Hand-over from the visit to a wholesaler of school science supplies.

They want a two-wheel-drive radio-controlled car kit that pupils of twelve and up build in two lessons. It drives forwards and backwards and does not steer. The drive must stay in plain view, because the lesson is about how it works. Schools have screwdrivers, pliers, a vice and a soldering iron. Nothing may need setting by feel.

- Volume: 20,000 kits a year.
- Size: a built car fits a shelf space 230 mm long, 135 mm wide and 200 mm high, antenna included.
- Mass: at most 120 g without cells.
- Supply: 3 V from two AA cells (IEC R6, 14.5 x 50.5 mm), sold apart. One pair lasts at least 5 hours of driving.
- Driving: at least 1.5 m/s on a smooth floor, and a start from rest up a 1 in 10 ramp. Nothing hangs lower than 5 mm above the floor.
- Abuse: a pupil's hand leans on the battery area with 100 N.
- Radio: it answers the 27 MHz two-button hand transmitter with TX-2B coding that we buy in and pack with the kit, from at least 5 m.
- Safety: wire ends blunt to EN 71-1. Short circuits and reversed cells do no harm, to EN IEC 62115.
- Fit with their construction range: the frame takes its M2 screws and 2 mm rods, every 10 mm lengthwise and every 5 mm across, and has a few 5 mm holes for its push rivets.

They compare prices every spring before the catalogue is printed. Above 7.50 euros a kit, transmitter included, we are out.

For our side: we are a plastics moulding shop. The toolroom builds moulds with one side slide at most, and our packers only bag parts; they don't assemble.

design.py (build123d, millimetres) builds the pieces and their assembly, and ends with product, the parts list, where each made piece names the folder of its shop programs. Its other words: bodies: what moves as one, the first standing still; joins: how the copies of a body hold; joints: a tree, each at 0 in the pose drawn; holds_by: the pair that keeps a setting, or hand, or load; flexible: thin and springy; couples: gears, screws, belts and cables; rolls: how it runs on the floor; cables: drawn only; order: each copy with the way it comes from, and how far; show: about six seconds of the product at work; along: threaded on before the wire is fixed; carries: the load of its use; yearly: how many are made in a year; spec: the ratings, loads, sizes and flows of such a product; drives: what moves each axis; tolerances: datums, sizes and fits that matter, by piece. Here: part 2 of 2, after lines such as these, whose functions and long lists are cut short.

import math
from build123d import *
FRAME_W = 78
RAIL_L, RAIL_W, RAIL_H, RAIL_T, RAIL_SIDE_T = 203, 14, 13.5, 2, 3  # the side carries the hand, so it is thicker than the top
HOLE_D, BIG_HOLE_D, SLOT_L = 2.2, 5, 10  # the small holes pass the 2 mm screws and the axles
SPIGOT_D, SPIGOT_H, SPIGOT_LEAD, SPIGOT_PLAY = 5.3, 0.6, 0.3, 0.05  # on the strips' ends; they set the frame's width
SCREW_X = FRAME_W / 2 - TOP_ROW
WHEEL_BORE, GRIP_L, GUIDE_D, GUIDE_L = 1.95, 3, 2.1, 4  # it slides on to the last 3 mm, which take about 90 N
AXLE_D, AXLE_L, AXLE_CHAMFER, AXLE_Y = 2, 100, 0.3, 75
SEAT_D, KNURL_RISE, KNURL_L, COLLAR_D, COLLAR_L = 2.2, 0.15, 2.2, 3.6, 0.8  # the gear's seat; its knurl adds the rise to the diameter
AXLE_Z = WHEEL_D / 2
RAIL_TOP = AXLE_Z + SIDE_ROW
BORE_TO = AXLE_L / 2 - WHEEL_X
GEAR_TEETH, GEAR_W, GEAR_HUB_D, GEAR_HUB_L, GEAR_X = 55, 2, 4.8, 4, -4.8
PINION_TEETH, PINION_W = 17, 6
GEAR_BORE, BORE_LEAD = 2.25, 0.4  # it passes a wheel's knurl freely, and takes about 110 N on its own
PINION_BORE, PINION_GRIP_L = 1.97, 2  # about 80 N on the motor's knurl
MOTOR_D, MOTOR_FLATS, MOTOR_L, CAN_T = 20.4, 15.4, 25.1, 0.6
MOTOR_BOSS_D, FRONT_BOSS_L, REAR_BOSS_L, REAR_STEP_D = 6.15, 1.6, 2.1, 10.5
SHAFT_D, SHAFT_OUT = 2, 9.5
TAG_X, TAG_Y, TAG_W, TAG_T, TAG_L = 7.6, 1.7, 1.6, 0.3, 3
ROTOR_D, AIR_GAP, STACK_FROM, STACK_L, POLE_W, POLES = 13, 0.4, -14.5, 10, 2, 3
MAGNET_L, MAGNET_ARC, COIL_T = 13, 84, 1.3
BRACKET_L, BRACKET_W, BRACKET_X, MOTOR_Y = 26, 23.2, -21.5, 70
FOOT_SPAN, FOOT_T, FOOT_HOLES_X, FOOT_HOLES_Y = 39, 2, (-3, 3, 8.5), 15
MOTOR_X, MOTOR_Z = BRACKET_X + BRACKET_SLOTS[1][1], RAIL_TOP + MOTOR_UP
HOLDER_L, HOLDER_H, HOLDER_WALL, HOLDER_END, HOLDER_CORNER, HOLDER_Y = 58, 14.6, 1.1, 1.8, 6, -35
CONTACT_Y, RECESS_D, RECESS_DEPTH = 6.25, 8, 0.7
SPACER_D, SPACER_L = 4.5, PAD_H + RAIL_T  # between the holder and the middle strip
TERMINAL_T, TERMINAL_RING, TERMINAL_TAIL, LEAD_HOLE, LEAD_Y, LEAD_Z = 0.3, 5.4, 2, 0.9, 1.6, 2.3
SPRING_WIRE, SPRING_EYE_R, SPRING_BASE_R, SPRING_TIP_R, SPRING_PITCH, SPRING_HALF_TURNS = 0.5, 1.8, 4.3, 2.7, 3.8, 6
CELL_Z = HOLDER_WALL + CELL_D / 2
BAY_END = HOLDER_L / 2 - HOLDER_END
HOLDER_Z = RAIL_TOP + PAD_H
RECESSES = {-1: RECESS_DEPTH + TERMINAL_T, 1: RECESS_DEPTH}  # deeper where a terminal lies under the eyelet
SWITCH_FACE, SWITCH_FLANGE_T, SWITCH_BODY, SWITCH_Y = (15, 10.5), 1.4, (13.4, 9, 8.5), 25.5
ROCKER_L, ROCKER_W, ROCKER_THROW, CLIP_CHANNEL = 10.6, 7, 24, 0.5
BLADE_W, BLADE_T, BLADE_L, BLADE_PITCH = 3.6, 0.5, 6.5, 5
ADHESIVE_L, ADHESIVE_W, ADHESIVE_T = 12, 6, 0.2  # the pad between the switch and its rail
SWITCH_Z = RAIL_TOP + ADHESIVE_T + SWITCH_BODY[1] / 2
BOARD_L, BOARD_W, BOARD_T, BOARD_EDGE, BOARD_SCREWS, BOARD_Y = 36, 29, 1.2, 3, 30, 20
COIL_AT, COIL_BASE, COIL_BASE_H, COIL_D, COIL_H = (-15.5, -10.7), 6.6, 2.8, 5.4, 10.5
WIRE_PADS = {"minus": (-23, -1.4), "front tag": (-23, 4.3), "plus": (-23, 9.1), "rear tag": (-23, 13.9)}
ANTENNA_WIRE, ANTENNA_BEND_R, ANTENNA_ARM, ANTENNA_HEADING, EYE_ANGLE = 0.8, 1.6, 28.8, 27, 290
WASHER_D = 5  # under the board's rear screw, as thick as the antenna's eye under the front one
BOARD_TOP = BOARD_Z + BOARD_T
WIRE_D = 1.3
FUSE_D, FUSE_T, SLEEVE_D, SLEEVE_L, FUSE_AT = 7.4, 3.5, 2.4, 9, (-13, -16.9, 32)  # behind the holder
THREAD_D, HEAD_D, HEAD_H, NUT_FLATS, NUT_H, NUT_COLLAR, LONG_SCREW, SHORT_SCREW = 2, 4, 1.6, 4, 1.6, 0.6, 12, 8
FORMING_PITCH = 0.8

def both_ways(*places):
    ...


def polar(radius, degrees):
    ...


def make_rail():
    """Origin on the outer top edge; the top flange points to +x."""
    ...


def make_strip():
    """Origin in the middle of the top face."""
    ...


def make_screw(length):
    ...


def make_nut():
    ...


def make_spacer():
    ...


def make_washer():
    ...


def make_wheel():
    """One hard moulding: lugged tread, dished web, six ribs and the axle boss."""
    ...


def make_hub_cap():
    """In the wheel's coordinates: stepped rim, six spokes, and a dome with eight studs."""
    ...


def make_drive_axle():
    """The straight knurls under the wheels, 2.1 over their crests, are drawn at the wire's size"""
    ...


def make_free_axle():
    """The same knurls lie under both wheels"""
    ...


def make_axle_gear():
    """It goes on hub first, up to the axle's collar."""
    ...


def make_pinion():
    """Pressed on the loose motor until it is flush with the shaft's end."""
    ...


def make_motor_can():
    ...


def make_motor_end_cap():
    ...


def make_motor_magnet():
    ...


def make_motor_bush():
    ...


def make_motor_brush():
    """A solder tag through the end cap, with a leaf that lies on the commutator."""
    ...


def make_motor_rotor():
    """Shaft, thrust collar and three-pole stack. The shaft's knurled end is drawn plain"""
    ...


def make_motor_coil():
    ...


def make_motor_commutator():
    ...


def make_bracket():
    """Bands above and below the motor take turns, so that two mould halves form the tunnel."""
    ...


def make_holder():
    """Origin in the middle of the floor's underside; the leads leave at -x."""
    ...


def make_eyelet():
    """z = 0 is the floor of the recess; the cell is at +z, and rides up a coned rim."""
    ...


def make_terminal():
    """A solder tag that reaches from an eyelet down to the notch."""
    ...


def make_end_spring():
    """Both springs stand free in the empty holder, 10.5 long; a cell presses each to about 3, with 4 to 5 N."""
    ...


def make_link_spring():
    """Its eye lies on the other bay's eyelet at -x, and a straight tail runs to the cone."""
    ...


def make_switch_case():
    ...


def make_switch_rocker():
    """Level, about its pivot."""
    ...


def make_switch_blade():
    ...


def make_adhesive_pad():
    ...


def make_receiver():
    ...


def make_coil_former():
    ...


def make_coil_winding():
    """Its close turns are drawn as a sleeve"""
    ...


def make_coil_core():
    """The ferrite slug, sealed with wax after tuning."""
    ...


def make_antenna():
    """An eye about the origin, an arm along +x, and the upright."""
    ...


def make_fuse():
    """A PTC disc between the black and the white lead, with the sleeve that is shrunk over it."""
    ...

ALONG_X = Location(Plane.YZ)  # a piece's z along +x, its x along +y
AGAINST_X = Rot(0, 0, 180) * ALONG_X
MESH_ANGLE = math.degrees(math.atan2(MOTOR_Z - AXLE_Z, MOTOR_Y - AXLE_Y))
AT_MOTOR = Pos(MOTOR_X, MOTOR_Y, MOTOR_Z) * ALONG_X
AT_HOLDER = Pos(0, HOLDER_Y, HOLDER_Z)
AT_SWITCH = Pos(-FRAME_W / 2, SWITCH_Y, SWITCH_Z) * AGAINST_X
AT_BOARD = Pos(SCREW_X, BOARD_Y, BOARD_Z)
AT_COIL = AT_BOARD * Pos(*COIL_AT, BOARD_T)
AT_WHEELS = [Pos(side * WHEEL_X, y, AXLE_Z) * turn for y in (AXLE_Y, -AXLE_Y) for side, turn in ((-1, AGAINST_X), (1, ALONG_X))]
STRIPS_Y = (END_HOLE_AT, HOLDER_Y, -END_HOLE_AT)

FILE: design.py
FRAME_SCREWS = [(x, y) for y in STRIPS_Y for x in both_ways(SCREW_X)]
BRACKET_SCREWS = [(-SCREW_X, MOTOR_Y + y) for y in both_ways(FOOT_HOLES_Y)]
ANTENNA_SCREW, BOARD_SCREW = ((SCREW_X, BOARD_Y + y) for y in both_ways(BOARD_SCREWS / 2))
TERMINAL_TILT = math.degrees(math.atan2(CONTACT_Y - LEAD_Y, CELL_Z - LEAD_Z))
TERMINALS_X = {-1: -BAY_END, 1: SPRING_WIRE - BAY_END}  # minus in the front bay, plus on its seat in the rear bay

if __name__ == "__main__":
    rail, strip, wheel, hub_cap, nut = make_rail(), make_strip(), make_wheel(), make_hub_cap(), make_nut()
    long_screw, short_screw = make_screw(LONG_SCREW), make_screw(SHORT_SCREW)
    eyelet, terminal, blade = make_eyelet(), make_terminal(), make_switch_blade()
    magnet, bush, brush, coil = make_motor_magnet(), make_motor_bush(), make_motor_brush(), make_motor_coil()
    assembly = Compound(children=[
        Pos(-FRAME_W / 2, 0, RAIL_TOP) * rail,  # Rail-1
        Pos(FRAME_W / 2, 0, RAIL_TOP) * Rot(0, 0, 180) * rail,  # Rail-2
        *[Pos(0, y, RAIL_TOP - RAIL_T) * Rot(0, 0, 0 if y > 0 else 180) * strip for y in STRIPS_Y],  # Strip
        Pos(0, AXLE_Y, AXLE_Z) * ALONG_X * make_drive_axle(),  # Drive axle-1
        Pos(0, -AXLE_Y, AXLE_Z) * ALONG_X * make_free_axle(),  # Free axle-1
        *[place * wheel for place in AT_WHEELS],  # Wheel
        *[place * hub_cap for place in AT_WHEELS],  # Hub cap
        Pos(GEAR_X, AXLE_Y, AXLE_Z) * ALONG_X * Rot(0, 0, MESH_ANGLE + 180 / GEAR_TEETH) * make_axle_gear(),  # Axle gear-1
        AT_MOTOR * Pos(0, 0, SHAFT_OUT - PINION_W) * Rot(0, 0, MESH_ANGLE + 180) * make_pinion(),  # Pinion-1
        Pos(BRACKET_X, MOTOR_Y, RAIL_TOP) * make_bracket(),  # Motor bracket-1
        AT_MOTOR * make_motor_can(),  # Motor can-1
        AT_MOTOR * make_motor_end_cap(),  # Motor end cap-1
        *[AT_MOTOR * Rot(0, 0, turn - MAGNET_ARC / 2) * magnet for turn in (0, 180)],  # Motor magnet
        *[AT_MOTOR * Pos(0, 0, z) * bush for z in (FRONT_BOSS_L - CAN_T, 0.5 - MOTOR_L)],  # Motor bush
        *[AT_MOTOR * Rot(0, 0, turn) * brush for turn in (0, 180)],  # Motor brush
        AT_MOTOR * make_motor_rotor(),  # Motor rotor-1
        *[AT_MOTOR * Rot(0, 0, k * 360 / POLES) * coil for k in range(POLES)],  # Motor coil
        AT_MOTOR * make_motor_commutator(),  # Motor commutator-1
        AT_HOLDER * make_holder(),  # Battery holder-1
        *[AT_HOLDER * Pos(x, bay * CONTACT_Y, CELL_Z) * ALONG_X * Rot(0, 0, -90 - bay * TERMINAL_TILT) * terminal for bay, x in TERMINALS_X.items()],  # Terminal
        AT_HOLDER * Pos(TERMINAL_T - BAY_END, -CONTACT_Y, CELL_Z) * ALONG_X * make_end_spring(),  # End spring-1
        AT_HOLDER * Pos(BAY_END, CONTACT_Y, CELL_Z) * AGAINST_X * Rot(0, 0, 180) * make_link_spring(),  # Link spring-1
        *[AT_HOLDER * Pos(RECESSES[-1] - HOLDER_L / 2, y, CELL_Z) * ALONG_X * eyelet for y in both_ways(CONTACT_Y)],  # Eyelet
        AT_HOLDER * Pos(HOLDER_L / 2 - RECESSES[1], -CONTACT_Y, CELL_Z) * AGAINST_X * eyelet,  # Eyelet-3
        AT_SWITCH * make_switch_case(),  # Switch case-1
        AT_SWITCH * Rot(0, ROCKER_THROW / 2, 0) * make_switch_rocker(),  # Switch rocker-1
        *[AT_SWITCH * Pos(x, 0, -SWITCH_BODY[2]) * blade for x in (0, BLADE_PITCH)],  # Switch blade
        Pos(-FRAME_W / 2 + SWITCH_BODY[2] / 2, SWITCH_Y, RAIL_TOP) * make_adhesive_pad(),  # Adhesive pad-1
        AT_BOARD * make_receiver(),  # Receiver-1
        AT_COIL * make_coil_former(),  # Tuning coil former-1
        AT_COIL * make_coil_winding(),  # Tuning coil-1
        AT_COIL * Pos(0, 0, COIL_H - 2) * make_coil_core(),  # Tuning coil core-1
        Pos(*ANTENNA_SCREW, RAIL_TOP) * Rot(0, 0, ANTENNA_HEADING) * make_antenna(),  # Antenna-1
        Pos(*BOARD_SCREW, RAIL_TOP) * make_washer(),  # Washer-1
        Pos(0, HOLDER_Y, RAIL_TOP - RAIL_T) * make_spacer(),  # Spacer-1
        Pos(*FUSE_AT) * make_fuse(),  # Fuse-1
        *[Pos(*at, RAIL_TOP) * long_screw for at in FRAME_SCREWS],  # Long screw
        AT_HOLDER * Pos(0, 0, HOLDER_WALL) * long_screw,  # Long screw-7
        *[Pos(*at, RAIL_TOP + FOOT_T) * short_screw for at in BRACKET_SCREWS],  # Short screw
        Pos(*ANTENNA_SCREW, BOARD_TOP) * short_screw,  # Short screw-3
        Pos(*BOARD_SCREW, BOARD_TOP) * short_screw,  # Short screw-4
        *[Pos(*at, RAIL_TOP - RAIL_T) * Rot(180, 0, 0) * nut for at in (*BRACKET_SCREWS, ANTENNA_SCREW)],  # Nut
        Pos(*BOARD_SCREW, RAIL_TOP - RAIL_T + SPIGOT_H) * Rot(180, 0, 0) * nut,  # Nut-4
    ])


def copies(name, *numbers):
    return [f"{name}-{n}" for n in numbers]


def moulded(folder, material, finish):
    return {"folder": folder, "material": material, "finish": finish}


def part_of(unit, material, finish, grams):
    return {"bought": unit, "material": material, "finish": finish, "grams": grams}


def wire(colour, *points):
    """A stranded 26 AWG lead in PVC, soldered at both ends, through points on the frame."""
    ways = [(Vector(points[min(k + 1, len(points) - 1)]) - Vector(points[max(k - 1, 0)])).normalized() for k in range(len(points))]
    return {"d": WIRE_D, "finish": f"{colour} plastic", "through": [["frame", list(point), list(way)] for point, way in zip(points, ways)]}


def pad(name):
    x, y = WIRE_PADS[name]
    return SCREW_X + x, BOARD_Y + y, BOARD_TOP


def lead_out(bay):
    """From a terminal's tail, straight out through the holder's notch."""
    return [(x, HOLDER_Y + bay * LEAD_Y, HOLDER_Z + LEAD_Z) for x in (TERMINALS_X[bay], 0.4 - HOLDER_L / 2)]


MOTOR = "DC motor, FF-130 size, slow winding, 3 V, 3600 rpm, 0.53 A stalled, knurled shaft"
HOLDER = "battery holder 2 x AA, open, with leads"
SWITCH = "rocker switch KCD11, on-off, 3 A"
RECEIVER = "receiver board 27 MHz, RX-2B decoder and H-bridge, finished, its 1.5 uH coil tuned and sealed"
BLUE, BLACK, WHITE = "#1790f0 plastic", "#222226 plastic", "#ececf0 plastic"
STATOR = ["Motor can-1", "Motor end cap-1", *copies("Motor magnet", 1, 2), *copies("Motor bush", 1, 2), *copies("Motor brush", 1, 2)]
ROTOR = ["Motor rotor-1", "Motor commutator-1", *copies("Motor coil", 1, 2, 3)]
HOLDER_PARTS = ["Battery holder-1", *copies("Terminal", 1, 2), "End spring-1", "Link spring-1", *copies("Eyelet", 1, 2, 3)]
RATIO, MESH_EFFICIENCY = GEAR_TEETH / PINION_TEETH, 0.85
VOLTS, MOTOR_OHMS, SUPPLY_OHMS = 3, 5.7, 1.1  # the winding; cells, fuse and bridge
MOTOR_RPM, MOTOR_AMPS, MOTOR_RATED, MOTOR_STALL = 2900, 0.12, 0.00059, 0.0035  # the maker's figures at 3 V, torques in N m
LOADED_RPM = MOTOR_RPM * (1 - MOTOR_AMPS * SUPPLY_OHMS / (VOLTS - MOTOR_AMPS * MOTOR_OHMS))
TAG_END = MOTOR_X - MOTOR_L - TAG_L + 0.5
BLADE_EYE = -FRAME_W / 2 + SWITCH_BODY[2] + BLADE_L - 2

product = {
    "name": "Two-wheel-drive radio-controlled car kit",
    "yearly": 20000,
    "pieces": {
        "Rail": moulded("rail", "ABS", BLUE),
        "Strip": moulded("strip", "ABS", BLUE),
        "Wheel": moulded("wheel", "PP", BLACK),
        "Hub cap": moulded("hub_cap", "ABS", "chrome"),  # vacuum-metallised
        "Axle gear": moulded("axle_gear", "acetal (POM)", WHITE),
        "Pinion": moulded("pinion", "acetal (POM)", WHITE),
        "Motor bracket": moulded("bracket", "ABS", BLACK),
        "Drive axle": {"folder": "drive_axle", "material": "bolt steel 23MnB4", "finish": "nickel"},
        "Free axle": {"folder": "free_axle", "material": "bolt steel 34CrMo4", "finish": "nickel"},  # hardened to 12.9, baked after plating
        "Antenna": {"folder": "antenna", "material": "stainless steel 304", "finish": "stainless steel"},
        "Receiver": part_of(RECEIVER, "FR4", "#c47a4c plastic", 2.4),
        "Motor can": part_of(MOTOR, "steel", "zinc steel", 6),
        "Motor end cap": part_of(MOTOR, "steel", "zinc steel", 1.2),
        "Motor magnet": part_of(MOTOR, "ferrite", "dark grey plastic", 2.1),
        "Motor bush": part_of(MOTOR, "sintered bronze", "bronze", 0.2),
        "Motor brush": part_of(MOTOR, "phosphor bronze", "brass", 0.05),
        "Motor rotor": part_of(MOTOR, "steel", "steel", 5),
        "Motor coil": part_of(MOTOR, "copper", "copper", 0.6),
        "Motor commutator": part_of(MOTOR, "copper", "copper", 0.3),
        "Switch case": part_of(SWITCH, "PA6", BLACK, 1),
        "Switch rocker": part_of(SWITCH, "PA6", BLACK, 0.3),
        "Switch blade": part_of(SWITCH, "brass", "nickel", 0.1),
        "Adhesive pad": part_of(f"double-sided adhesive pad {ADHESIVE_L} x {ADHESIVE_W} x {ADHESIVE_T}", "PET", WHITE, 0.02),
        "Tuning coil": part_of(RECEIVER, "copper", "copper", 0.25),
        "Tuning coil former": part_of(RECEIVER, "bakelite", "#7a2a22 plastic", 0.3),
        "Tuning coil core": part_of(RECEIVER, "ferrite", BLACK, 0.15),
        "Battery holder": part_of(HOLDER, "PP", BLACK, 4.2),
        "Terminal": part_of(HOLDER, "brass", "tin", 0.08),
        "End spring": {**part_of(HOLDER, "spring steel", "nickel", 0.17), "flexible": True},
        "Link spring": {**part_of(HOLDER, "spring steel", "nickel", 0.17), "flexible": True},
        "Eyelet": part_of(HOLDER, "brass", "nickel", 0.12),
        "Fuse": part_of("resettable PTC fuse 6 V, 0.75 A hold, 1.3 A trip, in heat-shrink sleeve", "copper", BLACK, 0.3),
        "Spacer": part_of(f"nylon spacer {HOLE_D} x {SPACER_D} x {SPACER_L}", "PA6", BLACK, 0.04),
        "Washer": part_of(f"nylon washer {HOLE_D} x {WASHER_D} x {ANTENNA_WIRE}", "PA6", WHITE, 0.015),
        "Long screw": {**part_of(f"thread-forming pan head screw for plastics {THREAD_D} x {LONG_SCREW}, blunt tip", "steel", "nickel", 0.35),
                       "threads": [{"male": True, "d": THREAD_D, "pitch": -FORMING_PITCH, "from": [0, 0, 0], "to": [0, 0, -LONG_SCREW]}]},
        "Short screw": {"bought": f"ISO7045 M2x{SHORT_SCREW}", "finish": "nickel"},
        "Nut": {"bought": "ISO10511 M2", "finish": "nickel"},
    },
    "bodies": {
        "frame": ["Rail-1", "Rail-2"],
        "rear wheels": ["Drive axle-1", "Axle gear-1", *copies("Wheel", 1, 2), *copies("Hub cap", 1, 2)],
        "front wheels": ["Free axle-1", *copies("Wheel", 3, 4), *copies("Hub cap", 3, 4)],
        "rotor": [*ROTOR, "Pinion-1"],
        "rocker": ["Switch rocker-1"],
    },
    "joins": [
        *[[wheel, "Drive axle-1", "press"] for wheel in copies("Wheel", 1, 2)],
        *[[wheel, "Free axle-1", "press"] for wheel in copies("Wheel", 3, 4)],
        *[[f"Hub cap-{n}", f"Wheel-{n}", "snap"] for n in (1, 2, 3, 4)],
        ["Axle gear-1", "Drive axle-1", "press"],
        ["Pinion-1", "Motor rotor-1", "press"],
        ["Motor can-1", "Motor bracket-1", "press"],  # the bands grip the can
        ["Motor can-1", "Motor bracket-1", "snap"],  # the sill's barb catches behind it
        ["Switch case-1", "Adhesive pad-1", "glue"],  # the switch's flange bears on the rail's edge
        ["Adhesive pad-1", "Rail-1", "glue"],
        ["Tuning coil former-1", "Receiver-1", "solder"],  # by two pins under its base
        ["Tuning coil core-1", "Tuning coil former-1", "glue"],  # the wax that seals its tuning
    ],
    "joints": [
        {"name": "drive axle", "type": "hinge", "on": "frame", "moves": "rear wheels", "at": [0, AXLE_Y, AXLE_Z], "axis": [1, 0, 0]},
        {"name": "free axle", "type": "hinge", "on": "frame", "moves": "front wheels", "at": [0, -AXLE_Y, AXLE_Z], "axis": [1, 0, 0]},
        {"name": "motor", "type": "hinge", "on": "frame", "moves": "rotor", "at": [MOTOR_X, MOTOR_Y, MOTOR_Z], "axis": [1, 0, 0]},
        {"name": "switch", "type": "hinge", "on": "frame", "moves": "rocker", "at": [-FRAME_W / 2, SWITCH_Y, SWITCH_Z], "axis": [0, 0, -1],
         "range": [0, ROCKER_THROW], "holds_by": ["Switch rocker-1", "Switch case-1"]},  # by the spring inside the switch
    ],
    "couples": [{"follows": "motor", "drive": "drive axle", "ratio": -RATIO, "between": ["Pinion-1", "Axle gear-1"]}],
    "drives": [{"joint": "drive axle", "by": ["Motor can-1", "Motor rotor-1"], "rated": MOTOR_RATED * RATIO * MESH_EFFICIENCY,
                "peak": MOTOR_STALL * MOTOR_OHMS / (MOTOR_OHMS + SUPPLY_OHMS) * RATIO * MESH_EFFICIENCY, "speed": LOADED_RPM * 6 / RATIO, "brake": False}],
    "rolls": {"along": [0, -1, 0], "driven_by": "drive axle",
              "wheels": [["drive axle", "Wheel-1"], ["drive axle", "Wheel-2"], ["free axle", "Wheel-3"], ["free axle", "Wheel-4"]]},
    # One supply rail: 3 V from two AA cells in the holder, 0.14 A running and 0.47 A with the motor stalled. The cells are sold apart, and are not drawn.
    # Plus: terminal, red lead, switch (the only stop), red lead, receiver. Minus: end spring, terminal, black lead, fuse, white lead, receiver.
    # The motor hangs on the receiver's H-bridge by the yellow and green leads. The bridge's upper transistors and a diode before the radio block reversed cells.
    # The antenna's eye is clamped against the receiver's input pad. The car has no brake, encoder or sensor.
    # The controller is the kit's hand transmitter, a bought 27 MHz TX-2B unit with a forward and a back button, its own antenna and the second two-AA holder.
    # It is packed with the car, is no part of it and is left out here
    "cables": [
        wire("red", *lead_out(1), (-31.6, -32.8, 32.1), (-33.6, -31.1, 31.8), (-34.9, -28, 31.5), (-35, -23, 31.4), (-34.8, -16.5, 32), (-33.2, -8.5, 33),
             (-29.5, 5, 34), (-28.2, 14.5, 33.5), (BLADE_EYE, SWITCH_Y - BLADE_PITCH, SWITCH_Z)),
        wire("red", (BLADE_EYE, SWITCH_Y, SWITCH_Z), (-26.4, 31, 35), (-27.6, 35, 39.2), (-27.9, 39.7, 44.5), (-24.8, 41.6, 47.7), (-19.6, 40.5, 48.4),
             (-12.5, 38, 45), (-4.6, 34, 39.5), (2, 30.8, 35), pad("plus")),
        wire("black", *lead_out(-1), (-32.2, -36.2, 32.5), (-34.4, -34.5, 32.9), (-35.4, -31.7, 33.3), (-34.9, -27.5, 33.7), (-33.3, -22.4, 33.7), (-31, -16.9, 33.2),
             (-27.2, -14.6, 32.7), (-21.5, -15.6, 32), (FUSE_AT[0] - SLEEVE_L / 2, *FUSE_AT[1:])),
        wire("white", (FUSE_AT[0] + SLEEVE_L / 2, *FUSE_AT[1:]), (-3.5, -16.9, 32.5), (1.5, -15.2, 35), (3.8, -9, 37), (5.4, 0.6, 37), (6.4, 12, 35), pad("minus")),
        wire("yellow", (TAG_END, MOTOR_Y - TAG_X, MOTOR_Z + TAG_Y), (-37.2, 55, 38.4), (-32.2, 47.2, 37), (-24.8, 37.3, 36.3), (-16.9, 30, 36), (-6.2, 26, 35),
             (2.5, 24.2, 33.6), pad("front tag")),
        wire("green", (TAG_END, MOTOR_Y + TAG_X, MOTOR_Z - TAG_Y), (-39.4, 74, 41.4), (-38.9, 64.2, 45.8), (-34.5, 53.5, 47.5), (-20, 45, 45.3), (-6, 41.5, 40.7),
             (1, 37.3, 37), pad("rear tag")),
    ],
    "order": [
        {"put": ["Drive axle-1"]},
        {"put": ["Axle gear-1"], "from": [1, 0, 0], "travel": 65},
        {"put": ["Rail-1"], "from": [-1, 0, 0], "travel": 30},
        {"put": ["Rail-2"], "from": [1, 0, 0], "travel": 30},
        {"put": ["Free axle-1"], "from": [-1, 0, 0], "travel": 105},
        {"put": ["Strip-3"], "from": [0, 0, -1], "travel": 20},
        {"put": copies("Long screw", 5, 6), "from": [0, 0, 1], "travel": 20},
        {"put": ["Strip-2"], "from": [0, 0, -1], "travel": 20},
        {"put": copies("Long screw", 3, 4), "from": [0, 0, 1], "travel": 20},
        {"put": ["Strip-1"], "path": [[0, 0, -SPIGOT_H - 0.1], [0, 20, 0]]},
        {"put": copies("Long screw", 1, 2), "from": [0, 0, 1], "travel": 20},
        {"group": "drive", "steps": [
            {"group": "motor", "steps": [{"put": [*STATOR, *ROTOR]}, {"put": ["Pinion-1"], "from": [1, 0, 0], "travel": 10}]},
            {"put": ["Motor bracket-1"]},
            {"put": ["@motor"], "from": [-1, 0, 0], "travel": 45}]},
        {"put": ["@drive"], "from": [0, *polar(1, MESH_ANGLE)], "travel": 20},
        {"put": copies("Short screw", 1, 2), "from": [0, 0, 1], "travel": 25},
        {"put": copies("Nut", 1, 2), "from": [0, 0, -1], "travel": 15},
        {"put": ["Spacer-1"], "from": [0, 0, 1], "travel": 10},
        {"put": HOLDER_PARTS, "from": [0, 0, 1], "travel": 20},
        {"put": ["Long screw-7"], "from": [0, 0, 1], "travel": 30},
        {"put": ["Antenna-1", "Washer-1"], "from": [0, 0, 1], "travel": 10},
        {"put": ["Receiver-1", "Tuning coil former-1", "Tuning coil-1", "Tuning coil core-1"], "from": [0, 0, 1], "travel": 20},
        {"put": copies("Short screw", 3, 4), "from": [0, 0, 1], "travel": 20},
        {"put": copies("Nut", 3, 4), "from": [0, 0, -1], "travel": 15},
        {"put": ["Adhesive pad-1"], "from": [0, 0, 1], "travel": 20},
        {"put": ["Switch case-1", "Switch rocker-1", *copies("Switch blade", 1, 2)], "from": [0, 0, 1], "travel": 20},
        {"put": ["Fuse-1"], "from": [0, 0, 1], "travel": 20},
        *[step for n, side in enumerate((-1, 1, -1, 1), 1) for step in (
            {"group": f"wheel {n}", "steps": [{"put": [f"Wheel-{n}"]}, {"put": [f"Hub cap-{n}"], "from": [side, 0, 0], "travel": 12}]},
            {"put": [f"@wheel {n}"], "from": [side, 0, 0], "travel": 20})],
    ],
    "show": [
        {"move": {"switch": ROCKER_THROW}, "seconds": 0.6},
        {"move": {"drive axle": 720}, "seconds": 2.4},
        {"move": {"drive axle": 0}, "seconds": 2.4},
        {"move": {"switch": 0}, "seconds": 0.6},
    ],
    # The gear's fit carries the whole drive: the knurl's crests are never under size, and the bore's band lies evenly about its size.
    # The pinion's and the wheels' bores stay under 2 mm at their largest.
    "tolerances": {"Drive axle": {"features": [{"at": [(SEAT_D + KNURL_RISE) / 2, 0, GEAR_X - GEAR_HUB_L + KNURL_L / 2], "size": [0, 0.08]}]},
                   "Axle gear": {"features": [{"at": [GEAR_BORE / 2, 0, -GEAR_HUB_L / 2], "size": [-0.05, 0.05]}]},
                   "Pinion": {"features": [{"at": [PINION_BORE / 2, 0, PINION_W - PINION_GRIP_L / 2], "size": [-0.07, 0.02]}]},
                   "Wheel": {"features": [{"at": [WHEEL_BORE / 2, 0, BORE_TO - GRIP_L / 2], "size": [-0.05, 0.04]}]}},
    "carries": [{"on": ["Battery holder-1"], "newtons": 0.5}],  # two alkaline cells
    # The mass without cells is an estimate; the load is a hand that leans on the car.
    "spec": {"grams": 105, "volts": VOLTS, "loads": [{"on": "Battery holder-1", "newtons": 100, "way": [0, 0, -1]}]},
}
